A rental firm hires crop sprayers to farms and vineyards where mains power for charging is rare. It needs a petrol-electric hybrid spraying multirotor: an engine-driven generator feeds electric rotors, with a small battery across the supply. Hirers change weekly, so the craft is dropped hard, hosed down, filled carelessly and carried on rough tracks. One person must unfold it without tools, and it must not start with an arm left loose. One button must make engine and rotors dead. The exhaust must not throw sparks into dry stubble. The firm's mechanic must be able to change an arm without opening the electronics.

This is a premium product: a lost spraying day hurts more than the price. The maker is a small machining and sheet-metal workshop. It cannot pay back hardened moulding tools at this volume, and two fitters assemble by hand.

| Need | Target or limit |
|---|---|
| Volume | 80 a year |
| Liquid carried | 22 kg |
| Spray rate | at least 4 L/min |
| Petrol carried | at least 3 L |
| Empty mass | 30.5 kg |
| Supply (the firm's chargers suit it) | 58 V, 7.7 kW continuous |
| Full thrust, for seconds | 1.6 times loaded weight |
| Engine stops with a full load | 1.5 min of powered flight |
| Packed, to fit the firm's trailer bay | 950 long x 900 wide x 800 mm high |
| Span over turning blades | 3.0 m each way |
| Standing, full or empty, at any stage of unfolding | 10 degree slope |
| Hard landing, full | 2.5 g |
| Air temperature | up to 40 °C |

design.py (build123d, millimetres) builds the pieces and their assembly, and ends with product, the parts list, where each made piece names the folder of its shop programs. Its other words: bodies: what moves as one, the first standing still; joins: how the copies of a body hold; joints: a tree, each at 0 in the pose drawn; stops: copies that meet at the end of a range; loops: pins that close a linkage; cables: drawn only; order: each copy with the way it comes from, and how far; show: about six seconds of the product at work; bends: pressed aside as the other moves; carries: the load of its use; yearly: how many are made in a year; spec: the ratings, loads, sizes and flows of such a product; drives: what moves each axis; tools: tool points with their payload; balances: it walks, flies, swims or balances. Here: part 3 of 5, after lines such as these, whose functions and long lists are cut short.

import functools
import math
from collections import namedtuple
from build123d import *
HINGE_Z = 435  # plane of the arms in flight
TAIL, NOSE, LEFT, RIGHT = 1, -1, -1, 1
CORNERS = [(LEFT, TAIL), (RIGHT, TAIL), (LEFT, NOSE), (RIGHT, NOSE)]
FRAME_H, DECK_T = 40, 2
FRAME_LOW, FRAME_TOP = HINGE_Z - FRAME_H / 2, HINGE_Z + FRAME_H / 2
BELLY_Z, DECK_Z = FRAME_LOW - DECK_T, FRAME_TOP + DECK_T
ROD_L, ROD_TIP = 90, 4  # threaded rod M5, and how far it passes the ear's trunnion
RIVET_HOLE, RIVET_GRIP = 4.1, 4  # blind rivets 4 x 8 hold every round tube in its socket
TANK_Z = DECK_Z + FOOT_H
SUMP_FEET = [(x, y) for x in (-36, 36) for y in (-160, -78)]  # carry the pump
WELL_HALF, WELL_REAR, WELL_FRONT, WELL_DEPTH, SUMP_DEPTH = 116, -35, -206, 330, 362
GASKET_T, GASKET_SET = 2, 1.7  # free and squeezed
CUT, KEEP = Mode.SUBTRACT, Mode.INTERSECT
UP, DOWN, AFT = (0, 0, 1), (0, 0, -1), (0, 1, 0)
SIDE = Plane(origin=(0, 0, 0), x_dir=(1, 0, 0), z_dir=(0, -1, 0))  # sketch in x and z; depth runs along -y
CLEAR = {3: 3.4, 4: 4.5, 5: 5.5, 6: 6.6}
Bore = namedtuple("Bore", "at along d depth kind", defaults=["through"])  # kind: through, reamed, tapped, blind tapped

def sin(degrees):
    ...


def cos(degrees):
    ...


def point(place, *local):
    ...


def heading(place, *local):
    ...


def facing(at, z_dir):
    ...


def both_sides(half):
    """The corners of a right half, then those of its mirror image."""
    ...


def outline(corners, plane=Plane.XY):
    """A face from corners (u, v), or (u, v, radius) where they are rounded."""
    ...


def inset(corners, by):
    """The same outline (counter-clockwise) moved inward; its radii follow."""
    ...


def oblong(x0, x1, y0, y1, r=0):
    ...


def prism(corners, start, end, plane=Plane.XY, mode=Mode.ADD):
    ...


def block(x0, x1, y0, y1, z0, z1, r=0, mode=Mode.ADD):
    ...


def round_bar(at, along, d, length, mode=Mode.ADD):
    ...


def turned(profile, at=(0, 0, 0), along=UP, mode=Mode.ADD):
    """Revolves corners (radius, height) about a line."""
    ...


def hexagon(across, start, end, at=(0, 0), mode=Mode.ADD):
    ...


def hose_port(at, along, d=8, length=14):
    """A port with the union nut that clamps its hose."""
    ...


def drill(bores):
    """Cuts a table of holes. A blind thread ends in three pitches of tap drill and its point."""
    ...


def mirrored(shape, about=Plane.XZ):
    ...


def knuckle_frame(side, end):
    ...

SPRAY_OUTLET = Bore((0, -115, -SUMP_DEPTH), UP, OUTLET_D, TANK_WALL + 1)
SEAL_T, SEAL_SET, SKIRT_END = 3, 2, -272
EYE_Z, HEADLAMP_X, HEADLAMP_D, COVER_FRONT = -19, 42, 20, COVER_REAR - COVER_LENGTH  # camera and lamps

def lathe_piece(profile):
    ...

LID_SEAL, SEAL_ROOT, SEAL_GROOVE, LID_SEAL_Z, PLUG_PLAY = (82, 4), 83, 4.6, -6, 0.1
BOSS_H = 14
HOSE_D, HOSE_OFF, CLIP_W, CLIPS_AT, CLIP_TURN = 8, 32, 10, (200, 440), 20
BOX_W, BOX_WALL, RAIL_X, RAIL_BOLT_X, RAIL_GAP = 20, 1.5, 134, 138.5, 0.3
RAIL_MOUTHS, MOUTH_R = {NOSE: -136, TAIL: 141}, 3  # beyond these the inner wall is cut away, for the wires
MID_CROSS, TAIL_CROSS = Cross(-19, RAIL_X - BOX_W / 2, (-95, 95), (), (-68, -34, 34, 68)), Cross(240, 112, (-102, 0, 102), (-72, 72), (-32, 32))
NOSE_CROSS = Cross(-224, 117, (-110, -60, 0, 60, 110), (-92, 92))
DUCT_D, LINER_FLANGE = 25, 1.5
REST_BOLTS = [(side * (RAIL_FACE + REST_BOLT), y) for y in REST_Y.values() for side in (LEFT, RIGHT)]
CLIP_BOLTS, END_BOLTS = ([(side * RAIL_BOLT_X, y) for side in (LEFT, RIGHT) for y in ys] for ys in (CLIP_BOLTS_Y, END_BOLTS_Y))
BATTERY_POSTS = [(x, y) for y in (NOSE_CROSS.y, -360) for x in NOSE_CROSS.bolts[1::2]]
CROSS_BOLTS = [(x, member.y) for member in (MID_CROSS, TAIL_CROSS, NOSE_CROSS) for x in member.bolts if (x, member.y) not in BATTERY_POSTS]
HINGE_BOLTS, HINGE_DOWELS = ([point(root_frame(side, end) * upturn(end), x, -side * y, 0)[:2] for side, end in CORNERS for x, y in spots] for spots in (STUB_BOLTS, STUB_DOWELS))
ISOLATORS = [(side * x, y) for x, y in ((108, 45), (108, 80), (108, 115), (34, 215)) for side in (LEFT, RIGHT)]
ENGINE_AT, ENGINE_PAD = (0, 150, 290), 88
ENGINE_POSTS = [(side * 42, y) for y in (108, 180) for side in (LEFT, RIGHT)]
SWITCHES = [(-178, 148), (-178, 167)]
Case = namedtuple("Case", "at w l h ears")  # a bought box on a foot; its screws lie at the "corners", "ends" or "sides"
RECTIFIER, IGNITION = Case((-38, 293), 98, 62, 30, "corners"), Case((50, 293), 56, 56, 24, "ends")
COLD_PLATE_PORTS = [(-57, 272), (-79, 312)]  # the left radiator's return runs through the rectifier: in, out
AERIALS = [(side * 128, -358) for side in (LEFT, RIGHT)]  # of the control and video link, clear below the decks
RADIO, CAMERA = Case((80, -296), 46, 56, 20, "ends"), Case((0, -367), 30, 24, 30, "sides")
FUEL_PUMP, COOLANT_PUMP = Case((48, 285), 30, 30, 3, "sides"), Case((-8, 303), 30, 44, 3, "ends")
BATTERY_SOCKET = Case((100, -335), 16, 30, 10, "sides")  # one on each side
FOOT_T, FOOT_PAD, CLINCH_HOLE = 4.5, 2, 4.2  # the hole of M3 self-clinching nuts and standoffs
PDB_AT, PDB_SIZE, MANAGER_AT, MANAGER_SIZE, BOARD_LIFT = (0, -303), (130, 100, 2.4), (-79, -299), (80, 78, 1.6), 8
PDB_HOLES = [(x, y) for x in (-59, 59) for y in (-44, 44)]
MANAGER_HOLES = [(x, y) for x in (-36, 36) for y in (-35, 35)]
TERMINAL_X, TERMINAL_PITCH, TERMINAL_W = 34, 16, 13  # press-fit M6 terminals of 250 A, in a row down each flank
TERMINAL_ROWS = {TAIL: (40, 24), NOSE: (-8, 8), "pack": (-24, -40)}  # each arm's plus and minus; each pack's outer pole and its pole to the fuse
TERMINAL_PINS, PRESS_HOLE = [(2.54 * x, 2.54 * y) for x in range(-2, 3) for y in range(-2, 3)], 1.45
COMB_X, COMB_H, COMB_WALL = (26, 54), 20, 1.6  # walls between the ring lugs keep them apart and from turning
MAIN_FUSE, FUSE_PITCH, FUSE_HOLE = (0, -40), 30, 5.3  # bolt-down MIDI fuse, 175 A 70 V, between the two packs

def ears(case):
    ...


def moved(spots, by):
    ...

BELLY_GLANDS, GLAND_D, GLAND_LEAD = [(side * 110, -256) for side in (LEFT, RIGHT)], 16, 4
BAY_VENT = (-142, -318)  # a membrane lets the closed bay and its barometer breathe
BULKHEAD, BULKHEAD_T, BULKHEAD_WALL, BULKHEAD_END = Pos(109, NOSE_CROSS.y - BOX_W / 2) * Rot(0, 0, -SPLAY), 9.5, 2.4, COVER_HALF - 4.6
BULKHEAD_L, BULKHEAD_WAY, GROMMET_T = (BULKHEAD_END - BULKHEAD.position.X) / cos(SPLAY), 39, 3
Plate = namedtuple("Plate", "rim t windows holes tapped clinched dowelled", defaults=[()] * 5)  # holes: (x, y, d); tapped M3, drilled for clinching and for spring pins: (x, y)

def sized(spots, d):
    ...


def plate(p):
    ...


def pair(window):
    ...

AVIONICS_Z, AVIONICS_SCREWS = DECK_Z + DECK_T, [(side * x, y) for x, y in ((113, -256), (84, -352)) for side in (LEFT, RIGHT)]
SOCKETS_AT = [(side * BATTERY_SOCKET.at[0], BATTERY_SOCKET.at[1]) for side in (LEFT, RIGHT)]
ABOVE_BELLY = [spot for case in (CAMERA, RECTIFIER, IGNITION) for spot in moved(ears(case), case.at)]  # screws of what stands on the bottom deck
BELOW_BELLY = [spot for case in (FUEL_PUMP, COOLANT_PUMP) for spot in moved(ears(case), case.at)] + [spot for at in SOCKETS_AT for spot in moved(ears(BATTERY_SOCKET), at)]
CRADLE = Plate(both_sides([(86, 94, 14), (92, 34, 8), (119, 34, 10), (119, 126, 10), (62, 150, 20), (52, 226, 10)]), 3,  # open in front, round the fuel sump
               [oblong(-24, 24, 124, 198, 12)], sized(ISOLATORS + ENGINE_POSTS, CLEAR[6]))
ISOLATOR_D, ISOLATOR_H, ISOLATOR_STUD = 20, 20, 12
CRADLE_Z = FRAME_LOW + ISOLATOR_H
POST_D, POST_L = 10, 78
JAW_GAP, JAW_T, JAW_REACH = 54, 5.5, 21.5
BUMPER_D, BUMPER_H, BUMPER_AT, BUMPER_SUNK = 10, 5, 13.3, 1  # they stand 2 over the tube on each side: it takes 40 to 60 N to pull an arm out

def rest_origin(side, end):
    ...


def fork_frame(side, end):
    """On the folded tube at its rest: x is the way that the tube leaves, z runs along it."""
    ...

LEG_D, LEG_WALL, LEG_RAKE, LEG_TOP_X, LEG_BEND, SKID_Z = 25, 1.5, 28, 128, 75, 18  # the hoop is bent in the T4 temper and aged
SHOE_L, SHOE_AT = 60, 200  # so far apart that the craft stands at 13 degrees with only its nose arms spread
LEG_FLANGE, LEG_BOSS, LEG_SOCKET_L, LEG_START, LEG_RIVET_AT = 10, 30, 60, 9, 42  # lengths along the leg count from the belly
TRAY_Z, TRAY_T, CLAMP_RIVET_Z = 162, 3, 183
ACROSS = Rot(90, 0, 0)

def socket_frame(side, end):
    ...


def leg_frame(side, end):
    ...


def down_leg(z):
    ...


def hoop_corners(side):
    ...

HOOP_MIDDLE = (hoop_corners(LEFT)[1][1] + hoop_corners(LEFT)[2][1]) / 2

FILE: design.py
def make_skid_shoe():
    return lathe_piece([(LEG_D / 2 - 0.2, -SHOE_L / 2), (SKID_Z, -SHOE_L / 2, 3), (SKID_Z, SHOE_L / 2, 3), (LEG_D / 2 - 0.2, SHOE_L / 2)])


# ================================================================ cooling; trays lie in the craft's x and y, on the left
RADIATOR_AT, RADIATOR_L, RADIATOR_W, RADIATOR_T, HEADER_L = (-267, 30), 390, 120, 27, 22
FAN_SIZE, FAN_T, FAN_PITCH, FAN_FLANGE, FAN_BORE, FAN_HUB, FAN_BASE = 120, 38, 105, 5, 115.6, 54, 4.5  # axial fan 120 x 120 x 38
FAN_SCREWS = [(x * FAN_PITCH / 2, y * FAN_PITCH / 2) for x in (-1, 1) for y in (-1, 1)]
RADIATOR_SCREWS = [(x, y + math.copysign(FAN_SIZE, y)) for x, y in FAN_SCREWS]
CORE_HALF, CORE_HALF_W = RADIATOR_L / 2 - HEADER_L - 7, RADIATOR_W / 2 - 2
CORE_DEPTH, CORE_TUBES, CORE_TUBE_PITCH, CORE_TUBE_T, FAN_BOSS, FAN_BOSS_H = 25, 13, 8.5, 2, 12, 9
FAN_POST_L, FAN_POST_AF, FAN_POST_THREAD = 40, 7, 8  # male-female hexagon standoff M4 x 40 + 8
# The fan stands on four posts over a hood, which spreads its air over the whole core
HOOD_WALL, HOOD_SEAT, HOOD_END_H, HOOD_FOOT, HOOD_CUP_D, HOOD_CUP_DEPTH = 1, 3, 6, 3, 8.5, 2
HOOD_H, HOOD_RIBS, HOOD_RIB_PITCH, HOOD_RIB_W, HOOD_RIB_H = FAN_POST_L + HOOD_SEAT, 11, 10, 2.4, 1.5
RADIATOR_PORTS, PORT_L = (RADIATOR_L / 2 - 26, RADIATOR_L / 2 - 9), 17  # hot and cold, on the inner side
SHELF_T, SHELF_SCREWS, CLAMP_D = 7, [(0, -40), (-28, -40)], 35
SILENCER_HANGER = (-250, -170)


def clamp_origin(side, end):
    return Pos(point(leg_frame(side, end), 0, 0, down_leg(TRAY_Z + TRAY_T)))


SHELF_BOLTS = [(clamp_origin(LEFT, end).position.X + x, clamp_origin(LEFT, end).position.Y + end * y) for end in (TAIL, NOSE) for x, y in SHELF_SCREWS]


def tray_rim():
    (x, y), tail, nose = RADIATOR_AT, SHELF_BOLTS[0][1] + 9, SHELF_BOLTS[2][1] - 9
    inner, outer, half = x + RADIATOR_W / 2 + 1, x - RADIATOR_W / 2 - 1, FAN_SIZE + FAN_PITCH / 2 + 10
    return [(inner, y - half, 20), (inner, tail - 20, 20), (inner - 10, tail, 6), (-264, tail, 6), (outer, y + half, 10), (outer, y - half, 10), (-264, y - half - 25, 20), (-264, nose, 6), (inner - 11, nose, 6), (inner - 11, y - half - 25, 20)]


RADIATOR_TRAY = Plate(tray_rim(), TRAY_T, [[(RADIATOR_AT[0] + x, RADIATOR_AT[1] + y, r) for x, y, r in oblong(1 - CORE_HALF_W, CORE_HALF_W - 1, -CORE_HALF, CORE_HALF, 8)],
                                           [(-304, 214, 4), (-224, 214, 6), (-224, 246, 6), (-268, 246, 6)], oblong(-292, -230, -158, -146, 5)],
                      sized(moved(RADIATOR_SCREWS, RADIATOR_AT) + SHELF_BOLTS, CLEAR[4]) + sized([SILENCER_HANGER], CLEAR[6]))


def make_radiator_tray():
    return plate(RADIATOR_TRAY)


@functools.cache
def make_tray_clamp():  # left tail and right nose
    leg = clamp_origin(LEFT, TAIL).inverse() * leg_frame(LEFT, TAIL) * Pos(0, 0, down_leg(CLAMP_RIVET_Z))
    with BuildPart() as clamp:
        round_bar(point(leg, 0, 0, -16), heading(leg, *UP), CLAMP_D, 42)
        prism([(9, -48, 6), (14, 0), (-16, 8), (-37, -30, 8), (-37, -48, 6)], 0, SHELF_T)
        drill([Bore(point(leg, 0, 0, -30), heading(leg, *UP), LEG_D + 0.5, 80), Bore(point(leg, 0, -20, 0), heading(leg, 0, 1, 0), RIVET_HOLE + 0.2, 40)] + [Bore((x, y, 0), UP, 4.6, SHELF_T) for x, y in SHELF_SCREWS])
        drill([Bore(point(leg, 0, way * LEG_BOSS / 2, 0), heading(leg, 0, way, 0), 11, 4) for way in (-1, 1)])  # seats of the rivets' heads
    return clamp.part


def make_mirrored_tray_clamp():
    return mirrored(make_tray_clamp())


RADIATOR_THREADS = [Bore((x, y, 0), UP, 4, 7, "tapped") for x, y in RADIATOR_SCREWS] + [Bore((x, y, RADIATOR_T), DOWN, 4, FAN_BOSS_H, "tapped") for x, y in FAN_SCREWS]
RADIATOR_EYES = (-54, 75)  # lugs with a wire ring, on its inner edge


@functools.cache
def make_left_radiator():
    half = RADIATOR_W / 2
    with BuildPart() as frame:
        block(-half, half, -RADIATOR_L / 2, RADIATOR_L / 2, 0, RADIATOR_T, 3)
        block(-CORE_HALF_W, CORE_HALF_W, -CORE_HALF, CORE_HALF, 0, RADIATOR_T, mode=CUT)
        for x, y in FAN_SCREWS:
            block(x - FAN_BOSS / 2, x + FAN_BOSS / 2, y - FAN_BOSS / 2, y + FAN_BOSS / 2, RADIATOR_T - FAN_BOSS_H, RADIATOR_T)
        for y in RADIATOR_PORTS:
            hose_port((half, y, RADIATOR_T / 2), (1, 0, 0), 11, PORT_L)
        for y in RADIATOR_EYES:
            block(half - 9, half + 3, y - 8, y + 8, RADIATOR_T - 4, RADIATOR_T, 3)
            with Locations((half + 3, y, RADIATOR_T - 2)):
                Torus(5, 0.6)
        for x in (-half + 8, 0, half - 8):  # the headers' screws
            for way in (-1, 1):
                round_bar((x, way * (RADIATOR_L / 2 - HEADER_L / 2), RADIATOR_T), UP, 5, 1.2)
        drill(RADIATOR_THREADS)
    return frame.part


def make_right_radiator():
    return mirrored(make_left_radiator(), Plane.YZ)


def make_radiator_core():
    low, high = (RADIATOR_T - CORE_DEPTH) / 2, (RADIATOR_T + CORE_DEPTH) / 2
    with BuildPart() as core:
        for k in range(CORE_TUBES):  # flat tubes, of which the outer two pass under the fan's bosses; the fins between them are left out
            x, top = (k - CORE_TUBES // 2) * CORE_TUBE_PITCH, high if 0 < k < CORE_TUBES - 1 else high - FAN_BOSS_H
            block(x - CORE_TUBE_T / 2, x + CORE_TUBE_T / 2, -CORE_HALF, CORE_HALF, low, top)
        for y in (-CORE_HALF, CORE_HALF - 2):
            block(-CORE_HALF_W, CORE_HALF_W, y, y + 2, low, high)
    return core.part


def make_fan_post():
    with BuildPart() as post:
        hexagon(FAN_POST_AF, 0, FAN_POST_L)
        turned([(0, -FAN_POST_THREAD), (1.6, -FAN_POST_THREAD), (2, 0.4 - FAN_POST_THREAD), (2, 0), (0, 0)])
        round_bar((0, 0, FAN_POST_L), DOWN, 4, FAN_POST_THREAD, CUT)
    return post.part


def make_fan_hood():  # stands on the radiator's rim, and is clamped between the posts and the fan
    half, end, deck = RADIATOR_W / 2, CORE_HALF + HOOD_FOOT, FAN_SIZE / 2
    skin, mouth = both_sides([(end, 0), (end, HOOD_END_H), (deck, HOOD_H)]), FAN_POST_L - HOOD_CUP_DEPTH
    with BuildPart() as hood:
        prism(skin, -half, half, Plane.YZ)
        prism(inset(skin, HOOD_WALL), HOOD_WALL - half, half - HOOD_WALL, Plane.YZ, CUT)
        block(HOOD_FOOT - half, half - HOOD_FOOT, -CORE_HALF, CORE_HALF, 0, HOOD_WALL, mode=CUT)
        for way in (-1, 1):  # ribs stiffen the two slopes
            slope = Vector(0, way * (end - deck), HOOD_END_H - HOOD_H)
            with BuildSketch(Plane((0, way * deck, HOOD_H), (-way, 0, 0), slope).offset(2)):
                with GridLocations(HOOD_RIB_PITCH, 0, HOOD_RIBS, 1):
                    Polygon((-HOOD_RIB_W / 2, 0), (HOOD_RIB_W / 2, 0), (0, HOOD_RIB_H), align=None)
            extrude(amount=slope.length - 4)
        for x, y in FAN_SCREWS:  # a cup with a lead-in finds each post
            round_bar((x, y, mouth), UP, HOOD_CUP_D + 5.5, HOOD_H - mouth)
            turned([(0, mouth), (HOOD_CUP_D / 2 + 0.8, mouth), (HOOD_CUP_D / 2, mouth + 0.8), (HOOD_CUP_D / 2, FAN_POST_L), (0, FAN_POST_L)], (x, y, 0), mode=CUT)
        drill([Bore((0, 0, HOOD_H), DOWN, FAN_BORE, HOOD_SEAT)] + [Bore((x, y, HOOD_H), DOWN, CLEAR[4] + 0.1, HOOD_SEAT) for x, y in FAN_SCREWS])
    return hood.part


def make_fan_frame():
    with BuildPart() as frame:
        for z in (0, FAN_T - FAN_FLANGE):
            block(-FAN_SIZE / 2, FAN_SIZE / 2, -FAN_SIZE / 2, FAN_SIZE / 2, z, z + FAN_FLANGE, 6)
        round_bar((0, 0, 0), UP, FAN_SIZE - 0.4, FAN_T)
        for x, y in FAN_SCREWS:
            round_bar((x, y, 0), UP, 8, FAN_T)
        round_bar((0, 0, 0), UP, FAN_BORE, FAN_T, CUT)
        turned([(0, 0), (FAN_HUB / 2, 0), (FAN_HUB / 2, FAN_BASE), (0, FAN_BASE)])
        with Locations((0, 0, FAN_BASE / 2)):
            with PolarLocations(39, 4):
                Box(39, 4.4, FAN_BASE)
        drill([Bore((x, y, 0), UP, 4.3, FAN_T) for x, y in FAN_SCREWS])
    return frame.part


GUARD_T = 2.5


def make_fan_guard():
    with BuildPart() as guard:
        with BuildSketch():
            for r in range(59, 10, -8):
                Circle(r)
                Circle(r - 2, mode=CUT)
            for turn in (45, -45):
                Rectangle(FAN_PITCH / cos(45), 2.4, rotation=turn)
            with Locations(FAN_SCREWS):
                Circle(4.5)
                Circle(2.2, mode=CUT)
        extrude(amount=GUARD_T)
    return guard.part


def make_fan_rotor():
    low, high = FAN_BASE + 0.4, FAN_T - 0.5
    sections = []
    for r, lean in ((FAN_HUB / 2 - 4, 62), (52, 44)):
        half = (high - low - 3) / sin(lean) / 2
        sections.append(outline(oblong(-half, half, -0.6, 0.6), Plane((r, 0, (low + high) / 2), (0, cos(lean), sin(lean)), (1, 0, 0))))
    with BuildPart() as vane:
        loft(sections, ruled=True)
    with BuildPart() as rotor:
        turned([(0, low), (FAN_HUB / 2, low), (FAN_HUB / 2, high, 2), (0, high)])
        with PolarLocations(0, 5):
            add(vane.part)
    return rotor.part


# ================================================================ generator set: origin on the crank, between the cylinders
CASE_R, BLOCK_HALF, EXHAUST_AT, EXHAUST_SCREW_Y = 48, 55, (90, -46), 23
GENERATOR_D, GENERATOR_FRONT, GENERATOR_BACK, CRANK_D = 150, -105, -60, 20
THROTTLE_Y, SERVO_Z, HORN_R, HORN_X, HORN_T, THROTTLE_RANGE = 88, 58, 15, 29.6, 3, 80
INTAKE_R, SPIGOT_FROM, SPIGOT_TO, BEAD_H, BEAD_W = 22, 112, 130, 1, 3  # the filter's rubber neck is clamped behind a bead
INTAKE_SPIGOT = [(INTAKE_R, SPIGOT_FROM), (INTAKE_R, SPIGOT_TO - BEAD_W - BEAD_H), (INTAKE_R + BEAD_H, SPIGOT_TO - BEAD_W), (INTAKE_R, SPIGOT_TO)]
FILTER_NECK_R, FILTER_R, FILTER_FROM, FILTER_TO, BAND_W, BAND_T, BAND_BITE, NECK_GRIP = 26, 39, 136, 183, 9, 0.7, 0.4, 0.2
BRACKET_X, BRACKET_T, BRACKET_SCREWS = 13, 3, [(20, -9), (20, 9)]
ENGINE_THREADS = [Bore((x, y - ENGINE_AT[1], ENGINE_PAD), DOWN, 6, 13, "tapped") for x, y in ENGINE_POSTS]
ENGINE_THREADS += [Bore((side * EXHAUST_AT[0], y, EXHAUST_AT[1]), UP, 5, 10, "tapped") for side in (LEFT, RIGHT) for y in (-EXHAUST_SCREW_Y, EXHAUST_SCREW_Y)]
ENGINE_THREADS += [Bore((BRACKET_X + x, BLOCK_HALF, SERVO_Z + z), (0, -1, 0), 4, 9, "tapped") for x, z in BRACKET_SCREWS]


def make_engine():
    with BuildPart() as engine:
        turned([(0, -BLOCK_HALF + 2), (CASE_R, -BLOCK_HALF + 2, 6), (CASE_R, BLOCK_HALF - 2, 6), (0, BLOCK_HALF - 2)], along=AFT)  # crankcase
        prism(both_sides([(30, 20), (BLOCK_HALF, 45, 8), (BLOCK_HALF, ENGINE_PAD, 3)]), -BLOCK_HALF, BLOCK_HALF, SIDE)  # mounting block
        block(-26, 26, -BLOCK_HALF, 44, 64, ENGINE_PAD, mode=CUT)
        turned([(0, -50), (24, -50), (24, -68), (66, -68), (66, -94), (0, -94)], along=AFT)  # the generator's stator
        turned([(0, 50), (29, 50), (26, 68), (19, 72), (19, SPIGOT_FROM - 1), *INTAKE_SPIGOT, (0, SPIGOT_TO)], along=AFT)  # reed block and throttle body
        round_bar((0, 102, -12), (0, 0, -1), 14, 26)  # injector
        hose_port((0, 102, -38), DOWN, 7, 10)
        for side in (LEFT, RIGHT):
            out = (side, 0, 0)
            turned([(0, 40), (39, 40), (39, 52), (33, 54), (35, 114), (39, 116), (39, 128, 4), (14, 132), (9, 132), (9, 144, 3), (0, 144)], along=out)  # jacket, head and plug cap
            for a in range(30, 360, 60):
                round_bar((side * 128, 29 * cos(a), 29 * sin(a)), out, 8.5, 6)
            block(side * EXHAUST_AT[0] - 17, side * EXHAUST_AT[0] + 17, -31, 31, EXHAUST_AT[1], -14, 9)
            for x in (68, 104):  # coolant in and out
                hose_port((side * x, 28, 8), AFT, 11, 22)
        drill(ENGINE_THREADS + [Bore((0, -94, 0), AFT, CRANK_D + 0.1, 60), Bore((0, -40, 0), AFT, 30, 8), Bore((-20, THROTTLE_Y, 0), (1, 0, 0), 6.1, 40)]
              + [Bore((side * EXHAUST_AT[0], 0, EXHAUST_AT[1]), UP, 23, 20) for side in (LEFT, RIGHT)])
    return engine.part


def make_generator_rotor():
    r = GENERATOR_D / 2
    with BuildPart() as rotor:
        turned([(0, GENERATOR_FRONT - 6), (12, GENERATOR_FRONT - 6), (14, GENERATOR_FRONT), (r, GENERATOR_FRONT, 4), (r, GENERATOR_BACK), (67, GENERATOR_BACK), (67, GENERATOR_FRONT + 5),
                (CRANK_D / 2, GENERATOR_FRONT + 5), (CRANK_D / 2, -39.9), (14.5, -39.9), (14.5, -32.1), (0, -32.1)], along=AFT)
        drill([Bore((44 * cos(a), GENERATOR_FRONT, 44 * sin(a)), AFT, 24, 5) for a in range(0, 360, 45)])
    return rotor.part


HORN_TIP = (HORN_R * cos(THROTTLE_RANGE / 2), -HORN_R * sin(THROTTLE_RANGE / 2))  # y and z, at idle
HORN_THREAD = Bore((HORN_X + HORN_T, *HORN_TIP), (-1, 0, 0), 3, HORN_T, "tapped")


def horn():
    """The arm that servo and throttle both carry, about x."""
    prism(oblong(-4, HORN_R + 4, -4, 4, 4), HORN_X, HORN_X + HORN_T, Plane((0, 0, 0), (0, *HORN_TIP), (1, 0, 0)))
    drill([HORN_THREAD])


def make_throttle_shaft():
    with BuildPart() as shaft:
        turned([(0, -22), (5, -22), (5, -19.1), (3, -19.1), (3, 19.1), (3.8, 19.1), (3.8, HORN_X), (0, HORN_X)], along=(1, 0, 0))
        horn()
    return shaft.part


def make_air_filter():
    with BuildPart() as element:
        turned([(0, FILTER_FROM), (FILTER_R, FILTER_FROM), (FILTER_R, FILTER_TO, 8), (0, FILTER_TO)], along=AFT)
    return element.part


def make_filter_neck():
    with BuildPart() as neck:
        turned([*[(r - NECK_GRIP, y) for r, y in INTAKE_SPIGOT[::-1]], (FILTER_NECK_R, SPIGOT_FROM), (FILTER_NECK_R, SPIGOT_TO - 2), (FILTER_R - 3, FILTER_FROM - 3), (FILTER_R - 3, FILTER_FROM), (INTAKE_R - NECK_GRIP, FILTER_FROM)], along=AFT)
    return neck.part


def make_filter_clamp():
    r, start = FILTER_NECK_R - BAND_BITE, SPIGOT_FROM + 2
    with BuildPart() as clamp:
        turned(oblong(r, r + BAND_T, start, start + BAND_W), along=AFT)
        block(-r - 9, -r - BAND_T / 2, start - 1, start + BAND_W + 1, -4, 4)
        round_bar((-r - 5, start + BAND_W / 2, -8), UP, 8, 16)
        hexagon(7, -13, -8, (-r - 5, start + BAND_W / 2))
    return clamp.part


SERVO_X, SERVO_CASE, SERVO_EARS = BRACKET_X + BRACKET_T, (-10.1, 30.3), [(y, z) for y in (-14.65, 34.85) for z in (-5, 5)]  # standard 40 x 20 servo


def make_servo_case():  # origin on its output's axis, x as the engine's
    with BuildPart() as case:
        block(SERVO_X - 26.7, SERVO_X + 10, *SERVO_CASE, -10, 10)
        block(SERVO_X, SERVO_X + 2.5, -17.15, 37.35, -10, 10)
        round_bar((SERVO_X + 10, 0, 0), (1, 0, 0), 13, 1.6)
        drill([Bore((SERVO_X, y, z), (1, 0, 0), 3.4, 2.5) for y, z in SERVO_EARS] + [Bore((SERVO_X + 6, 0, 0), (1, 0, 0), 6, 6)])
    return case.part


def make_servo_horn():
    with BuildPart() as output:
        round_bar((SERVO_X + 6.1, 0, 0), (1, 0, 0), 5.9, HORN_X - SERVO_X - 6.1)
        horn()
    return output.part


THROTTLE_ROD = Plate(oblong(-4, SERVO_Z + 4, -4, 4, 4), 2, holes=sized([(0, 0), (SERVO_Z, 0)], 4.25))
SHOULDER_L = 2.5
SERVO_ALONG = THROTTLE_Y - BLOCK_HALF  # the servo's axis on its bracket
SERVO_BRACKET = Plate([(2 * BRACKET_T, -16), (SERVO_ALONG + 42, -16, 3), (SERVO_ALONG + 42, 16, 3), (2 * BRACKET_T, 16)], BRACKET_T,
                      [oblong(SERVO_ALONG + SERVO_CASE[0] - 0.4, SERVO_ALONG + SERVO_CASE[1] + 0.4, -10.4, 10.4, 0.5)], tapped=moved(SERVO_EARS, (SERVO_ALONG, 0)))
BRACKET_FLANGE = 28


def make_throttle_rod():
    return plate(THROTTLE_ROD)


def make_servo_bracket():
    t = BRACKET_T
    with BuildPart() as bracket:
        add(plate(SERVO_BRACKET))
        prism([(2 * t, 0), (2 * t, t), (t, t, t), (t, BRACKET_FLANGE), (0, BRACKET_FLANGE), (0, 0, 2 * t)], -16, 16, SIDE)
        drill([Bore((0, y, z), (1, 0, 0), CLEAR[4], t) for z, y in BRACKET_SCREWS])
    return bracket.part


SILENCER_Z, PIPE_D, SILENCER_D, SILENCER_FLANGE = 118, 26, 44, 5
SILENCER_FROM, SILENCER_TO = (-167, 0, SILENCER_Z), (-211, -184, 104)
TAIL_PIPE_D, TAIL_PIPE_BEND, TAIL_PIPE_END = 16, 28, (-326, -226, 102)  # it blows level and outboard, beyond the skid, through a spark screen
SCREEN_L, WRAP_T = 18, 5  # a foil-faced wrap runs from the flange to the screen, and keeps the heat off tank, hoses and radiator
EXHAUST_PORT = Vector(ENGINE_AT) + Vector(-EXHAUST_AT[0], 0, EXHAUST_AT[1])
SILENCER_RUN, HANGER_WEB = Vector(SILENCER_TO) - Vector(SILENCER_FROM), SILENCER_TO[0] + 2
TAIL_PIPE_CORNER = Vector(SILENCER_TO) + SILENCER_RUN.normalized() * 36


def exhaust_line(over=0):
    """The left header, can and tail pipe, from the flange to the screen, or a cover that is so thick over them."""
    way, length, start = SILENCER_RUN.normalized(), SILENCER_RUN.length, EXHAUST_PORT - Vector(0, 0, SILENCER_FLANGE)
    neck, can, screen = PIPE_D / 2 + 1 + over, SILENCER_D / 2 + over, Vector(TAIL_PIPE_END) + (TAIL_PIPE_CORNER - Vector(TAIL_PIPE_END)).normalized() * SCREEN_L
    with BuildPart() as line:
        with BuildLine() as header:
            FilletPolyline([start, EXHAUST_PORT - Vector(0, 0, 84), Vector(SILENCER_FROM) - way * 118, SILENCER_FROM], radius=36)
        with BuildSketch(Plane(start, z_dir=DOWN)):
            Circle(PIPE_D / 2 + over)
        sweep(path=header.line)
        turned([(0, -2 - over), (neck, -2 - over), (neck, 20), (can, length - 75, 80 + over), (can, length + over, 16 + over), (0, length + over)], SILENCER_FROM, tuple(way))
        with BuildLine() as tail_pipe:
            FilletPolyline([Vector(SILENCER_TO) - way * 2, TAIL_PIPE_CORNER, screen], radius=TAIL_PIPE_BEND)
        with BuildSketch(Plane(Vector(SILENCER_TO) - way * 2, z_dir=way)):
            Circle(TAIL_PIPE_D / 2 + over)
        sweep(path=tail_pipe.line)
    return line.part


@functools.cache
def make_left_silencer():  # in the craft's coordinates
    port, mouth, tab = EXHAUST_PORT, Vector(TAIL_PIPE_END), TRAY_Z - ISOLATOR_H
    with BuildPart() as silencer:
        add(exhaust_line())
        round_bar(mouth, TAIL_PIPE_CORNER - mouth, TAIL_PIPE_D + 4, SCREEN_L)  # the screen's sleeve
        round_bar(mouth, TAIL_PIPE_CORNER - mouth, TAIL_PIPE_D - 2, 40, CUT)
        block(port.X - 17, port.X + 17, port.Y - 31, port.Y + 31, port.Z - SILENCER_FLANGE, port.Z, 9)
        block(SILENCER_HANGER[0] - 10, HANGER_WEB + 2, SILENCER_HANGER[1] - 10, SILENCER_HANGER[1] + 10, tab - 3, tab)
        block(HANGER_WEB, HANGER_WEB + 2, SILENCER_HANGER[1] - 10, SILENCER_HANGER[1] + 10, SILENCER_TO[2], tab)
        drill([Bore(port + Vector(0, y, 0), DOWN, CLEAR[5], SILENCER_FLANGE) for y in (-EXHAUST_SCREW_Y, EXHAUST_SCREW_Y)] + [Bore(port, DOWN, 23, 20), Bore((*SILENCER_HANGER, tab), DOWN, CLEAR[6], 3)])
    return silencer.part


def make_right_silencer():
    return mirrored(make_left_silencer(), Plane.YZ)


@functools.cache
def make_left_heat_wrap():  # its turns and lacing wire are left out
    with BuildPart() as wrap:
        add(exhaust_line(WRAP_T))
        add(exhaust_line(), mode=CUT)
        block(HANGER_WEB - 1, HANGER_WEB + 3, SILENCER_HANGER[1] - 11, SILENCER_HANGER[1] + 11, SILENCER_TO[2], TRAY_Z, mode=CUT)  # parts round the hanger
    return wrap.part


def make_right_heat_wrap():
    return mirrored(make_left_heat_wrap(), Plane.YZ)


# ================================================================ electrical units and pumps: each stands on z = 0
def foot(case):
    spots = ears(case)
    x, y = max(case.w / 2, spots[-1][0] + 4), max(case.l / 2, spots[-1][1] + 4)
    block(-x, x, -y, y, FOOT_PAD, FOOT_T, 3)
    for u, v in spots:
        round_bar((u, v, 0), UP, 7.6, FOOT_PAD)
    drill([Bore((u, v, 0), UP, CLEAR[3], FOOT_T) for u, v in spots])


def finned_case(case, fins):
    with BuildPart() as unit:
        foot(case)
        block(-case.w / 2, case.w / 2, -case.l / 2, case.l / 2, FOOT_T, case.h - fins, 3)
        for x in range(5 - case.w // 2, case.w // 2 - 3, 6):
            block(x - 1, x + 1, 2 - case.l / 2, case.l / 2 - 2, case.h - fins, case.h)
    return unit.part


RECTIFIER_PORT_L = 12


def make_rectifier():
    """Its switches lie on a cold plate: 150 W put them 12 K over the coolant."""
    (x, y), w, l = RECTIFIER.at, RECTIFIER.w / 2, RECTIFIER.l / 2
    with BuildPart() as rectifier:
        foot(RECTIFIER)
        block(-w, w, -l, l, FOOT_T, RECTIFIER.h, 3)
        for u, v in COLD_PLATE_PORTS:
            hose_port((u - x, v - y, FOOT_PAD), DOWN, 11, RECTIFIER_PORT_L)
    return rectifier.part


def make_engine_controller():
    return finned_case(IGNITION, 4)


def make_radio():
    return finned_case(RADIO, 4)


def make_link_aerial():
    return lathe_piece([(0, -10), (6, -10), (6, 0), (8, 0), (8, 8), (6.5, 10), (6.5, 28), (4.5, 40), (4, 110, 3), (0, 110)])


def make_camera():
    with BuildPart() as camera:
        foot(CAMERA)
        block(-CAMERA.w / 2, CAMERA.w / 2, -CAMERA.l / 2, CAMERA.l / 2, FOOT_T, CAMERA.h + 4, 3)
        turned([(0, 0), (8.5, 0), (8.5, 10), (6.5, 10), (6, 9), (0, 9)], (0, -CAMERA.l / 2, FRAME_H + EYE_Z), (0, -1, 0))
    return camera.part


FC_AT, FC_SIZE, PAD_T = (8, -305), (54, 68, 19), 3


def make_flight_controller():
    w, l, h = FC_SIZE
    with BuildPart() as controller:
        block(-w / 2, w / 2, -l / 2, l / 2, 0, h, 5)
        chamfer(controller.edges().group_by(Axis.Z)[-1], 2)
        for y in (-l / 2, l / 2 - 2):  # socket rows
            block(-19, 19, y, y + 2, 5, 13, mode=CUT)
    return controller.part


DAMPING_PAD = Plate(oblong(-24, 24, -30, 30, 4), PAD_T)


def make_damping_pad():
    return plate(DAMPING_PAD)


def make_power_board():
    w, l, t = PDB_SIZE
    pins = [pin for rows in TERMINAL_ROWS.values() for y in rows for side in (LEFT, RIGHT) for pin in moved(TERMINAL_PINS, (side * TERMINAL_X, y))]
    fuse = moved([(side * FUSE_PITCH / 2, 0) for side in (LEFT, RIGHT)], MAIN_FUSE)
    return plate(Plate(oblong(-w / 2, w / 2, -l / 2, l / 2, 3), t, holes=sized(PDB_HOLES, 3.2) + sized(pins, PRESS_HOLE) + sized(fuse, FUSE_HOLE)))


def make_terminal_comb():
    """The right one; a floor under the lugs' barrels, and a wall on each side of every terminal."""
    (near, far), rows = COMB_X, sorted(y for pair_of in TERMINAL_ROWS.values() for y in pair_of)
    walls = [rows[0] - TERMINAL_PITCH / 2] + [y + TERMINAL_PITCH / 2 for y in rows]
    with BuildPart() as comb:
        block(TERMINAL_X + TERMINAL_W / 2 + 1, far, walls[0], walls[-1], 0, 2)
        for y in walls:
            block(near, far, y - COMB_WALL / 2, y + COMB_WALL / 2, 0, COMB_H)
    return comb.part


def make_manager_board():
    w, l, t = MANAGER_SIZE
    return plate(Plate(oblong(-w / 2, w / 2, -l / 2, l / 2, 3), t, holes=sized(MANAGER_HOLES, 3.2)))


PLUG_IN, PLUG_END, SOCKET_BACK = -3, 32, -29


def make_battery_socket():
    w, l = BATTERY_SOCKET.w / 2, BATTERY_SOCKET.l / 2
    with BuildPart() as socket:
        block(-w - 8.5, w + 8.5, -l - 4, l + 4, 0, FOOT_T, 3)  # its flange seals on the deck
        drill([Bore((u, v, 0), UP, CLEAR[3], FOOT_T) for u, v in ears(BATTERY_SOCKET)])
        block(-w, w, -l, l, SOCKET_BACK, BATTERY_SOCKET.h, 3)
        block(2 - w, w - 2, 2 - l, l - 2, PLUG_IN, BATTERY_SOCKET.h, 2, CUT)
    return socket.part


def make_battery_plug():
    w, l = BATTERY_SOCKET.w / 2, BATTERY_SOCKET.l / 2
    with BuildPart() as plug:
        block(1.98 - w, w - 1.98, 1.98 - l, l - 1.98, PLUG_IN + 0.5, BATTERY_SOCKET.h, 2)
        block(-w, w, -l, l, BATTERY_SOCKET.h, PLUG_END, 3)
    return plug.part


FUEL_PUMP_AXIS, COOLANT_PORTS, COOLANT_FILLER = 22, (9, 45), (13, 46)


def make_fuel_pump():
    with BuildPart() as pump:
        foot(FUEL_PUMP)
        block(-12, 12, -12, 12, FOOT_T, 12)
        turned([(0, -34), (15, -34, 3), (15, 34, 3), (0, 34)], (0, 0, FUEL_PUMP_AXIS), AFT)
        for end in (NOSE, TAIL):
            hose_port((0, end * 34, FUEL_PUMP_AXIS), (0, end, 0), 7, 10)
    return pump.part


def make_coolant_pump():
    with BuildPart() as pump:
        foot(COOLANT_PUMP)
        turned([(0, FOOT_T), (14, FOOT_T), (22, 8), (22, 54), (17, 54), (17, 66, 3), (0, 66)])  # it hangs: header tank, impeller, motor
        round_bar((COOLANT_FILLER[0], 0, 15), AFT, 12, COOLANT_FILLER[1])
        turned([(0, -1), (10, -1, 1.5), (10, 7), (7, 7), (7, 22, 3), (0, 22)], (*COOLANT_FILLER, 0))  # filler with its pressure cap, the loop's highest point
        for side, end in CORNERS:
            hose_port((side * 16, end * COOLANT_PORTS[0], COOLANT_PORTS[1]), (side, 0, 0), 11, 18)
    return pump.part


PACK_SIZE, PACK_Y, STRAP_W, STRAP_T, STRAPS_Y = (50, 165, 58), -296, 20, 1.2, (-256, -310)
BATTERY_Z = BELLY_Z - POST_L
BATTERY_TRAY = Plate(both_sides([(68, -380, 7), (68, -350, 7), (PACK_SIZE[0], -342, 6), (PACK_SIZE[0], -242, 6), (68, -234, 7), (68, -212, 7)]), 2,
                     [w for y in range(-364, -235, 22) for w in pair(oblong(8, 42, y, y + 10, 5))], sized(BATTERY_POSTS, CLEAR[4]))


def make_battery_tray():
    return plate(BATTERY_TRAY)


BATTERY_PAD = Plate(oblong(-PACK_SIZE[0], PACK_SIZE[0], -PACK_SIZE[1] / 2, PACK_SIZE[1] / 2, 6), PAD_T)


def make_battery_pad():
    return plate(BATTERY_PAD)


def make_battery_pack():
    w, l, h = PACK_SIZE
    with BuildPart() as pack:
        prism(oblong(-w / 2, w / 2, 0, h, 2), -l / 2, l / 2, SIDE)
    return pack.part


def make_battery_strap():
    w, _, h = PACK_SIZE
    inside = [(-w, -BATTERY_TRAY.t), (w, -BATTERY_TRAY.t), (w, h + PAD_T, 2), (-w, h + PAD_T, 2)]
    with BuildPart() as strap:
        prism(inset(inside, -STRAP_T), -STRAP_W / 2, STRAP_W / 2, SIDE)
        prism(inside, -STRAP_W / 2, STRAP_W / 2, SIDE, CUT)
    return strap.part


SUMP_Z = TANK_Z - SUMP_DEPTH
SPRAY_PUMP, FLOW_METER, MANIFOLD, RADAR = Case((-4, 44), 60, 50, 3, "corners"), Case((-74, 64), 26, 22, 24, "sides"), Case((-74, 0), 28, 36, 20, "sides"), Case((0, -164), 44, 44, 18, "ends")
PUMP_PLATE = Plate([(12, -197, 6), (46, -168, 8), (46, 0, 20), (26, 80, 6), (-98, 80, 6), (-98, -14, 8), (-46, -60, 20), (-46, -168, 8), (-12, -197, 6)], 3,
                   [oblong(-22, 22, -86, 2, 12), oblong(-24, 14, 26, 62, 10), oblong(-86, -46, 18, 52, 10)], sized(SUMP_FEET, 5) + [(*SPRAY_OUTLET.at[:2], 36)],
                   [spot for case in (SPRAY_PUMP, FLOW_METER, MANIFOLD, RADAR) for spot in moved(ears(case), case.at)])
PUMP_AXIS, PORT_Z, MANIFOLD_PORT = 29, 12, (7, 9)


def make_pump_plate():
    return plate(PUMP_PLATE)


def make_spray_pump():
    with BuildPart() as pump:
        foot(SPRAY_PUMP)
        block(-26, 26, -14, 14, FOOT_T, 12)
        turned([(0, -46), (22, -46, 4), (22, 18), (0, 18)], (0, 0, PUMP_AXIS), (1, 0, 0))  # motor
        prism(oblong(-24, 24, PUMP_AXIS - 24, PUMP_AXIS + 24, 10), 18, 48, Plane.YZ)  # diaphragm head
        for y, hose in ((-12, 10), (12, HOSE_D)):  # suction and delivery
            hose_port((48, y, PUMP_AXIS), (1, 0, 0), hose)
    return pump.part


def make_flow_meter():
    with BuildPart() as meter:
        foot(FLOW_METER)
        block(-FLOW_METER.w / 2, FLOW_METER.w / 2, -FLOW_METER.l / 2, FLOW_METER.l / 2, FOOT_T, FLOW_METER.h, 4)
        for end in (NOSE, TAIL):
            hose_port((0, end * FLOW_METER.l / 2, PORT_Z), (0, end, 0))
    return meter.part


def make_spray_manifold():
    with BuildPart() as manifold:
        foot(MANIFOLD)
        block(-MANIFOLD.w / 2, MANIFOLD.w / 2, -MANIFOLD.l / 2, MANIFOLD.l / 2, FOOT_T, MANIFOLD.h, 4)
        for side, end in CORNERS:
            hose_port((side * MANIFOLD_PORT[0], end * MANIFOLD_PORT[1], MANIFOLD.h), UP)
        hose_port((0, MANIFOLD.l / 2, PORT_Z), AFT)
    return manifold.part

def make_radar():
    with BuildPart() as radar:
        foot(RADAR)
        block(-RADAR.w / 2, RADAR.w / 2, -RADAR.l / 2, RADAR.l / 2, FOOT_T, RADAR.h, 8)
        fillet(radar.edges().group_by(Axis.Z)[-1], 4)
    return radar.part


STEM_L, OUTLET_DROP = 16, BOSS_H + GASKET_SET  # the outlet fittings' M12 threads point up from z = 0


def make_strainer():
    with BuildPart() as strainer:
        turned([(4, STEM_L), (6, STEM_L), (6, 0), (14, 0), (14, -12), (16, -12), (16, -36, 6), (0, -36), (0, -30), (4, -30)])
        hose_port((13, 0, -20), (1, 0, 0), 10, 18)
    return strainer.part


UNION_DROP, UNION_PORT, THIMBLE_TOP, PROBE_TOP = 10.3, 22, 32, 96  # its elbow points aft; the probe reads the level from the sump's floor to the roof


def make_fuel_union():
    with BuildPart() as union:
        turned([(0, PROBE_TOP), (2.5, PROBE_TOP, 1), (2.5, THIMBLE_TOP + 2), (4.8, THIMBLE_TOP), (4.8, STEM_L), (6, STEM_L), (6, 0), (10, 0), (10, -1), (7, -1), (7, -UNION_DROP - 5, 2), (0, -UNION_DROP - 5)])
        hexagon(17, -5, 0)
        hose_port((0, 0, -UNION_DROP), AFT, 7, UNION_PORT)
        drill([Bore((0, 0, -UNION_DROP - 2), UP, 5, UNION_DROP + THIMBLE_TOP), Bore((0, 0, -UNION_DROP), AFT, 4, UNION_PORT)])
        drill([Bore((-5 * cos(a), -5 * sin(a), z), (cos(a), sin(a), 0), 4, 10) for a, z in ((0, 21), (90, 27))])  # the thimble's gauze is left out
    return union.part


def make_push_button():
    return lathe_piece([(0, -16), (5, -16), (5, -8), (6, -8), (6, 0), (8, 0), (8, 3, 1), (4.5, 3), (4.5, 6, 1.5), (0, 6)])


# ================================================================ fasteners: a screw bears on z = 0 and points down
CAP_HEAD, BUTTON_HEAD = {3: (5.5, 2.5), 4: (7, 3), 5: (8.5, 4), 6: (10, 5)}, {4: (7.6, 2.2, 2.5), 5: (9.5, 2.75, 3), 6: (10.5, 3.3, 4)}


def cap_screw(d, length):
    head, key = CAP_HEAD[d]
    with BuildPart() as screw:
        turned([(0, -length), (0.4 * d, -length), (d / 2, 0.12 * d - length), (d / 2, 0), (head / 2, 0), (head / 2, 0.9 * d), (0.45 * head, d), (0, d)])
        hexagon(key, 0.45 * d, d, mode=CUT)
    return screw.part


def button_screw(d, length):
    head, high, key = BUTTON_HEAD[d]
    with BuildPart() as screw:
        turned([(0, -length), (0.4 * d, -length), (d / 2, 0.12 * d - length), (d / 2, 0), (head / 2, 0), (head / 2, 0.15 * high), (0.4 * head, 0.7 * high), (0.24 * head, high), (0, high)])
        hexagon(key, 0.35 * high, high, mode=CUT)
    return screw.part


def make_shoulder_screw():
    with BuildPart() as screw:
        turned([(0, -HORN_T), (1.2, -HORN_T), (1.5, 0.3 - HORN_T), (1.5, 0), (2, 0), (2, SHOULDER_L), (3.5, SHOULDER_L), (3.5, SHOULDER_L + 3), (0, SHOULDER_L + 3)])
        hexagon(2.5, SHOULDER_L + 1.3, SHOULDER_L + 3, mode=CUT)
    return screw.part


def tapping_screw(d, length):
    with BuildPart() as screw:
        turned([(0, -length), (0.3, -length), (d / 2, 0.8 * d - length), (d / 2, 0), (0.95 * d, 0), (0.95 * d, 0.48 * d), (0.62 * d, 0.83 * d), (0, 0.83 * d)])
        for x, y in ((0.45 * d, 0.1 * d), (0.1 * d, 0.45 * d)):
            block(-x, x, -y, y, 0.4 * d, d, mode=CUT)
    return screw.part


def nut(d, across, high, crown=0):
    with BuildPart() as hexagon_nut:
        hexagon(across, 0, high)
        if crown:
            round_bar((0, 0, high), UP, 0.92 * across, crown - high)
        round_bar((0, 0, 0), UP, d, max(high, crown), CUT)
    return hexagon_nut.part


def make_standoff():  # self-clinching; z = 0 is the sheet's far face
    return lathe_piece(oblong(1.5, CLINCH_HOLE / 2, 0, DECK_T + BOARD_LIFT))


def make_clinch_nut():
    return lathe_piece([(1.5, -0.9), (CLINCH_HOLE / 2, -0.9), (CLINCH_HOLE / 2, 0), (3.15, 0), (3.15, 1.5), (1.5, 1.5)])


def make_blind_rivet():  # as set
    back = -RIVET_GRIP
    return lathe_piece([(0, back - 5.5), (2.1, back - 4), (2.9, back - 1.6), (2, back), (2, 0), (4.2, 0), (4.2, 0.6), (2.7, 1.4), (1.2, 1.7), (1.2, 0.5), (0, 0.5)])


CLIP_REACH, CLIP_BAND, CLIP_LINER, CLIP_HALF = 12.5, 0.8, 1.5, 6  # rubber-lined steel P-clip 8, its screw on the origin
CLIP_LEGS, CLIP_AXIS = 2 * CLIP_BAND, HOSE_D / 2 + CLIP_LINER + CLIP_BAND


def make_p_clip():
    with BuildPart() as clip:
        round_bar((CLIP_REACH, -CLIP_HALF, CLIP_AXIS), AFT, 2 * CLIP_AXIS, 2 * CLIP_HALF)
        prism([(-CLIP_HALF, -CLIP_HALF, 4.8), (CLIP_REACH - 1, -CLIP_HALF), (CLIP_REACH - 1, CLIP_HALF), (-CLIP_HALF, CLIP_HALF, 4.8)], 0, CLIP_LEGS)
        drill([Bore((CLIP_REACH, -CLIP_HALF, CLIP_AXIS), AFT, HOSE_D, 2 * CLIP_HALF), Bore((0, 0, 0), UP, 4.4, CLIP_LEGS)])
    return clip.part


def make_insert():
    return lathe_piece(oblong(2, 2.5, -8, 0))


def make_grommet():  # the deck's top face lies on z = 0
    r, bore = GLAND_D / 2, GLAND_LEAD / 2
    return lathe_piece([(bore, -DECK_T - 4), (r - 1, -DECK_T - 4), (r + 0.8, -DECK_T), (r, -DECK_T), (r, 0), (r + 2.5, 0), (r + 2.5, 2, 0.8), (bore, 2)])


def make_latch_rod():
    return lathe_piece(oblong(0, 2.5, -ROD_L, 0))


def make_lid_seal():
    with BuildPart() as ring:
        Torus((LID_SEAL[0] + LID_SEAL[1]) / 2, LID_SEAL[1] / 2)
    return ring.part


# ================================================================ where every copy goes, in the order of assembly
PLACES, BODIES, JOINS, ORDER, JOINTS, LOOPS, STOPS, BENDS, DRIVES = {}, {"frame": []}, [], [], [], [], [], [], []
FLIP = Rot(180, 0, 0)
NAME = {LEFT: "left", RIGHT: "right"}


def corner_name(side, end):
    return f"{NAME[side]} {'tail' if end == TAIL else 'nose'}"


def put(piece, *places, body="frame"):
    first = len(PLACES.setdefault(piece, []))
    PLACES[piece] += places
    names = [f"{piece}-{first + k + 1}" for k in range(len(places))]
    BODIES.setdefault(body, []).extend(names)
    return names


def at_height(spots, z, turn=Location(), within=Location()):
    return [within * Pos(x, y, z) * turn for x, y in spots]


def step(steps, names, way=UP, travel=60, **more):
    steps.append({"put": names, "from": [round(v, 5) for v in way], "travel": travel, **more})
    return names


def fit(steps, piece, *places, body="frame", way=UP, travel=60):
    """Copies that each come in along a line of their own: "way" is in the piece's coordinates."""
    names, ways = put(piece, *places, body=body), [tuple(round(v, 5) + 0 for v in heading(p, *way)) for p in places]
    for each in dict.fromkeys(ways):
        step(steps, [n for n, w in zip(names, ways) if w == each], each, travel)
    return names


def group(name, steps):
    ORDER.append({"group": name, "steps": steps})
    return [f"@{name}"]


def join(kind, these, those):
    JOINS.extend([a, b, kind] for a in these for b in those)


def hinge(name, on, moves, place, axis=UP, **more):
    JOINTS.append({"name": name, "type": "hinge", "on": on, "moves": moves, "at": place.position, "axis": heading(place, *axis), **more})


def bolt_through(steps, size, middle, half, body="frame"):
    """A screw and its lock nut across something that is 2 x half thick along z."""
    fit(steps, f"Screw {size}", middle * Pos(0, 0, half), body=body, travel=70)
    fit(steps, "Lock nut M4", middle * Pos(0, 0, -half) * FLIP, body=body, travel=12)


def rivet_walls(steps, middle, half, body="frame"):
    """A blind rivet in each wall of a tube's socket, along z."""
    fit(steps, "Blind rivet", *[middle * turn * Pos(0, 0, half) for turn in (Location(), FLIP)], body=body, travel=15)


def clinch(steps, sheet, spots, z, turn=Location()):
    join("press", fit(steps, "Clinch nut", *at_height(spots, z, turn), travel=8), sheet)


def screw_down(steps, piece, case, place):
    names = fit(steps, piece, place, travel=40)
    fit(steps, "Screw M3x8", *at_height(ears(case), FOOT_T, within=place), travel=12)
    return names


def mount_board(steps, sheet, piece, at, holes, thickness, z):
    join("press", fit(steps, "Standoff", *at_height(moved(holes, at), z - DECK_T), way=DOWN, travel=14), sheet)
    board = fit(steps, piece, Pos(*at, z + BOARD_LIFT), travel=30)
    fit(steps, "Screw M3x6", *at_height(moved(holes, at), z + BOARD_LIFT + thickness), travel=12)
    return board


def hand_of(side):
    """Turns a flat piece, drawn for the left, over to the right."""
    return Rot(0, 0 if side == LEFT else 180, 0)


def landing_gear(side):
    steps, mirror_x = [], lambda spots: [(-side * x, y) for x, y in spots]
    hoop = fit(steps, "Landing hoop", Location() if side == LEFT else Pos(0, 2 * HOOP_MIDDLE) * Rot(0, 0, 180))
    shoes = put("Skid shoe", *[facing((hoop_corners(side)[1][0], HOOP_MIDDLE + y, SKID_Z), AFT) for y in (-SHOE_AT, SHOE_AT)])
    steps.append({"put": shoes, "along": hoop[0]})
    join("clamp", shoes, hoop)  # they are stretched on, not screwed shut
    for end in (TAIL, NOSE):
        leg, up_leg = leg_frame(side, end), heading(leg_frame(side, end), *DOWN)
        step(steps, put("Tray clamp" if side * end < 0 else "Mirrored tray clamp", clamp_origin(side, end) * Rot(0, 0, 0 if side == LEFT else 180)), up_leg, 320)
        rivet_walls(steps, leg * Pos(0, 0, down_leg(CLAMP_RIVET_Z)) * ACROSS, LEG_BOSS / 2)
        join("glue", step(steps, put("Tail leg socket" if end == TAIL else "Nose leg socket", socket_frame(side, end)), up_leg, 70), hoop)
        rivet_walls(steps, leg * Pos(0, 0, LEG_RIVET_AT) * ACROSS, LEG_BOSS / 2)
    step(steps, put("Radiator tray", Pos(0, 0, TRAY_Z + TRAY_T * (side == RIGHT)) * hand_of(side)), DOWN, 40)
    for x, y in mirror_x(SHELF_BOLTS):
        bolt_through(steps, "M4x16", Pos(x, y, TRAY_Z + (TRAY_T + SHELF_T) / 2), (TRAY_T + SHELF_T) / 2)
    radiator = Pos(*mirror_x([RADIATOR_AT])[0], TRAY_Z + TRAY_T)
    step(steps, put(f"{NAME[side].title()} radiator", radiator) + put("Radiator core", radiator), UP, 30)
    fit(steps, "Screw M4x8", *at_height(RADIATOR_SCREWS, -TRAY_T, FLIP, radiator), travel=15)
    fit(steps, "Fan post", *at_height(FAN_SCREWS, RADIATOR_T, within=radiator), travel=15)
    fit(steps, "Fan hood", radiator * Pos(0, 0, RADIATOR_T), travel=45)
    fan, rotor = radiator * Pos(0, 0, RADIATOR_T + HOOD_H), f"{NAME[side]} fan"
    parts = step(steps, put("Fan frame", fan) + put("Fan rotor", fan, body=rotor), UP, 30)
    fit(steps, "Fan guard", fan * Pos(0, 0, FAN_T), travel=10)
    fit(steps, "Screw M4x50", *at_height(FAN_SCREWS, FAN_T + GUARD_T, within=fan), travel=55)
    hinge(rotor, "frame", rotor, fan)
    DRIVES.append({"joint": rotor, "by": parts, "rated": 0.085, "peak": 0.11, "speed": 66000})
    step(ORDER, group(f"{NAME[side]} gear", steps), DOWN, 40)


RESTS = {}


def arm_rest_on(side, end):
    rest = step(ORDER, put(f"{NAME[side].title()} {'upper' if end == TAIL else 'lower'} rest", rest_origin(side, end)), UP, 45)
    fork = fork_frame(side, end)
    bumpers = fit(ORDER, "Bumper", *[fork * facing((BUMPER_AT, y * (JAW_GAP / 2 + BUMPER_SUNK), 0), (0, y, 0)) for y in (-1, 1)], way=DOWN, travel=10)
    join("glue", bumpers, rest)
    RESTS[side, end] = rest, bumpers


def airframe():
    belly = fit(ORDER, "Bottom deck", Pos(0, 0, BELLY_Z))
    clinch(ORDER, belly, ABOVE_BELLY, BELLY_Z, FLIP)
    clinch(ORDER, belly, BELOW_BELLY, FRAME_LOW)
    dowels = fit(ORDER, "Spring pin", *at_height(HINGE_DOWELS, BELLY_Z), travel=12)
    join("press", dowels, belly)
    for k, (side, end) in enumerate(CORNERS):
        join("press", dowels[2 * k:2 * k + 2], step(ORDER, put(f"{NAME[side].title()} hinge bracket", knuckle_frame(side, end))))
    board = mount_board(ORDER, belly, "Power board", PDB_AT, PDB_HOLES, PDB_SIZE[2], FRAME_LOW)
    join("glue", fit(ORDER, "Terminal comb", *[Pos(*PDB_AT, FRAME_LOW + BOARD_LIFT + PDB_SIZE[2]) * Rot(0, 0, turn) for turn in (0, 180)], travel=25), board)
    fit(ORDER, "Grommet", *at_height(BELLY_GLANDS, FRAME_LOW), travel=10)
    for side in (LEFT, RIGHT):
        steps, wall = [], side * (RAIL_X - (BOX_W - BOX_WALL) / 2)
        rail = fit(steps, f"{NAME[side].title()} rail", Pos(side * RAIL_X, 0, HINGE_Z))
        join("glue", fit(steps, "Rail grommet", *[Location(Plane((wall, y, HINGE_Z), (1, 0, 0), (0, end, 0))) for end, y in RAIL_MOUTHS.items()], travel=8), rail)
        step(ORDER, group(f"{NAME[side]} rail", steps))
    for piece, member in (("Mid", MID_CROSS), ("Tail", TAIL_CROSS), ("Nose", NOSE_CROSS)):
        tube = fit(ORDER, f"{piece} cross member", Pos(0, member.y, HINGE_Z) * Rot(0, 0, 90))
        liners = [facing((x, member.y + math.copysign(BOX_W / 2, member.y), HINGE_Z), (0, member.y, 0)) for x in member.ducts]
        liners = fit(ORDER, "Duct liner", *liners, travel=24)
        join("glue", liners, tube)
    for side, liner in zip((LEFT, RIGHT), liners):
        mouth = Pos(side * NOSE_CROSS.ducts[1], NOSE_CROSS.y - BOX_W / 2 - LINER_FLANGE, HINGE_Z) * ACROSS
        join("glue", fit(ORDER, f"{NAME[side].title()} duct grommet", mouth, travel=8), [liner])
        turned_over = Pos(0, 0, HINGE_Z) * Rot(0, 0 if side == RIGHT else 180, 0)
        bulkhead = fit(ORDER, "Bulkhead", turned_over * BULKHEAD, way=(0, 0, side), travel=45)
        join("glue", bulkhead, belly + tube)  # bedded in sealant, as the cross member is between the decks
        join("glue", fit(ORDER, "Bulkhead grommet", turned_over * BULKHEAD * Pos(BULKHEAD_WAY, 0, 0) * ACROSS, travel=8), bulkhead)
        strip = Location(Plane((side * BULKHEAD_END + SEAL_T * (side - 1) / 2, 0, HINGE_Z), AFT, (1, 0, 0)))
        join("glue", fit(ORDER, "Bulkhead gasket", strip, way=(0, 0, side), travel=8), bulkhead)
    fit(ORDER, "Crush sleeve", *at_height(CLIP_BOLTS + END_BOLTS + CROSS_BOLTS + BATTERY_POSTS[:2], FRAME_LOW + BOX_WALL), travel=45)
    fit(ORDER, "Deck spacer", *at_height(BATTERY_POSTS[2:] + REST_BOLTS, FRAME_LOW))
    for corner in CORNERS:
        arm_rest_on(*corner)
    fit(ORDER, "Isolator", *at_height(ISOLATORS, FRAME_LOW), travel=30)
    fit(ORDER, "Lock nut M6", *at_height(ISOLATORS, BELLY_Z, FLIP), travel=15)
    fit(ORDER, "Engine cradle", Pos(0, 0, CRADLE_Z))
    fit(ORDER, "Lock nut M6", *at_height(ISOLATORS, CRADLE_Z + CRADLE.t), travel=15)
    for piece, case in (("Rectifier", RECTIFIER), ("Engine controller", IGNITION), ("Camera", CAMERA)):
        screw_down(ORDER, piece, case, Pos(*case.at, FRAME_LOW))
    for at in SOCKETS_AT:
        screw_down(ORDER, "Battery socket", BATTERY_SOCKET, Pos(*at, BELLY_Z) * FLIP)
    fit(ORDER, "Stop button", *at_height(SWITCHES, FRAME_LOW), travel=25)
    fit(ORDER, "Link aerial", *at_height(AERIALS, BELLY_Z, FLIP), travel=20)
    fit(ORDER, "Bay vent", Pos(*BAY_VENT, BELLY_Z) * FLIP, travel=15)
    fit(ORDER, "Panel nut", *at_height(SWITCHES, BELLY_Z, FLIP), *at_height(AERIALS + [BAY_VENT], FRAME_LOW), travel=20)
    clinch(ORDER, fit(ORDER, "Top deck", Pos(0, 0, FRAME_TOP)), AVIONICS_SCREWS, FRAME_TOP, FLIP)
    fit(ORDER, "Screw M4x50", *at_height(CROSS_BOLTS + END_BOLTS + REST_BOLTS, DECK_Z))
    fit(ORDER, "Screw M4x55", *at_height(CLIP_BOLTS, DECK_Z))
    fit(ORDER, "Hose P-clip", *[Pos(x, y, BELLY_Z) * (FLIP if x < 0 else Rot(0, 180, 0)) for x, y in CLIP_BOLTS], travel=15)
    fit(ORDER, "Lock nut M4", *at_height(CROSS_BOLTS + END_BOLTS + REST_BOLTS, BELLY_Z, FLIP), *at_height(CLIP_BOLTS, BELLY_Z - CLIP_LEGS, FLIP), travel=12)
    for side in (LEFT, RIGHT):
        landing_gear(side)
    fit(ORDER, "Screw M5x55", *at_height(HINGE_BOLTS, DECK_Z))
    fit(ORDER, "Battery post", *at_height(BATTERY_POSTS, BATTERY_Z), way=DOWN, travel=20)
    fit(ORDER, "Screw M4x55", *at_height(BATTERY_POSTS, DECK_Z))
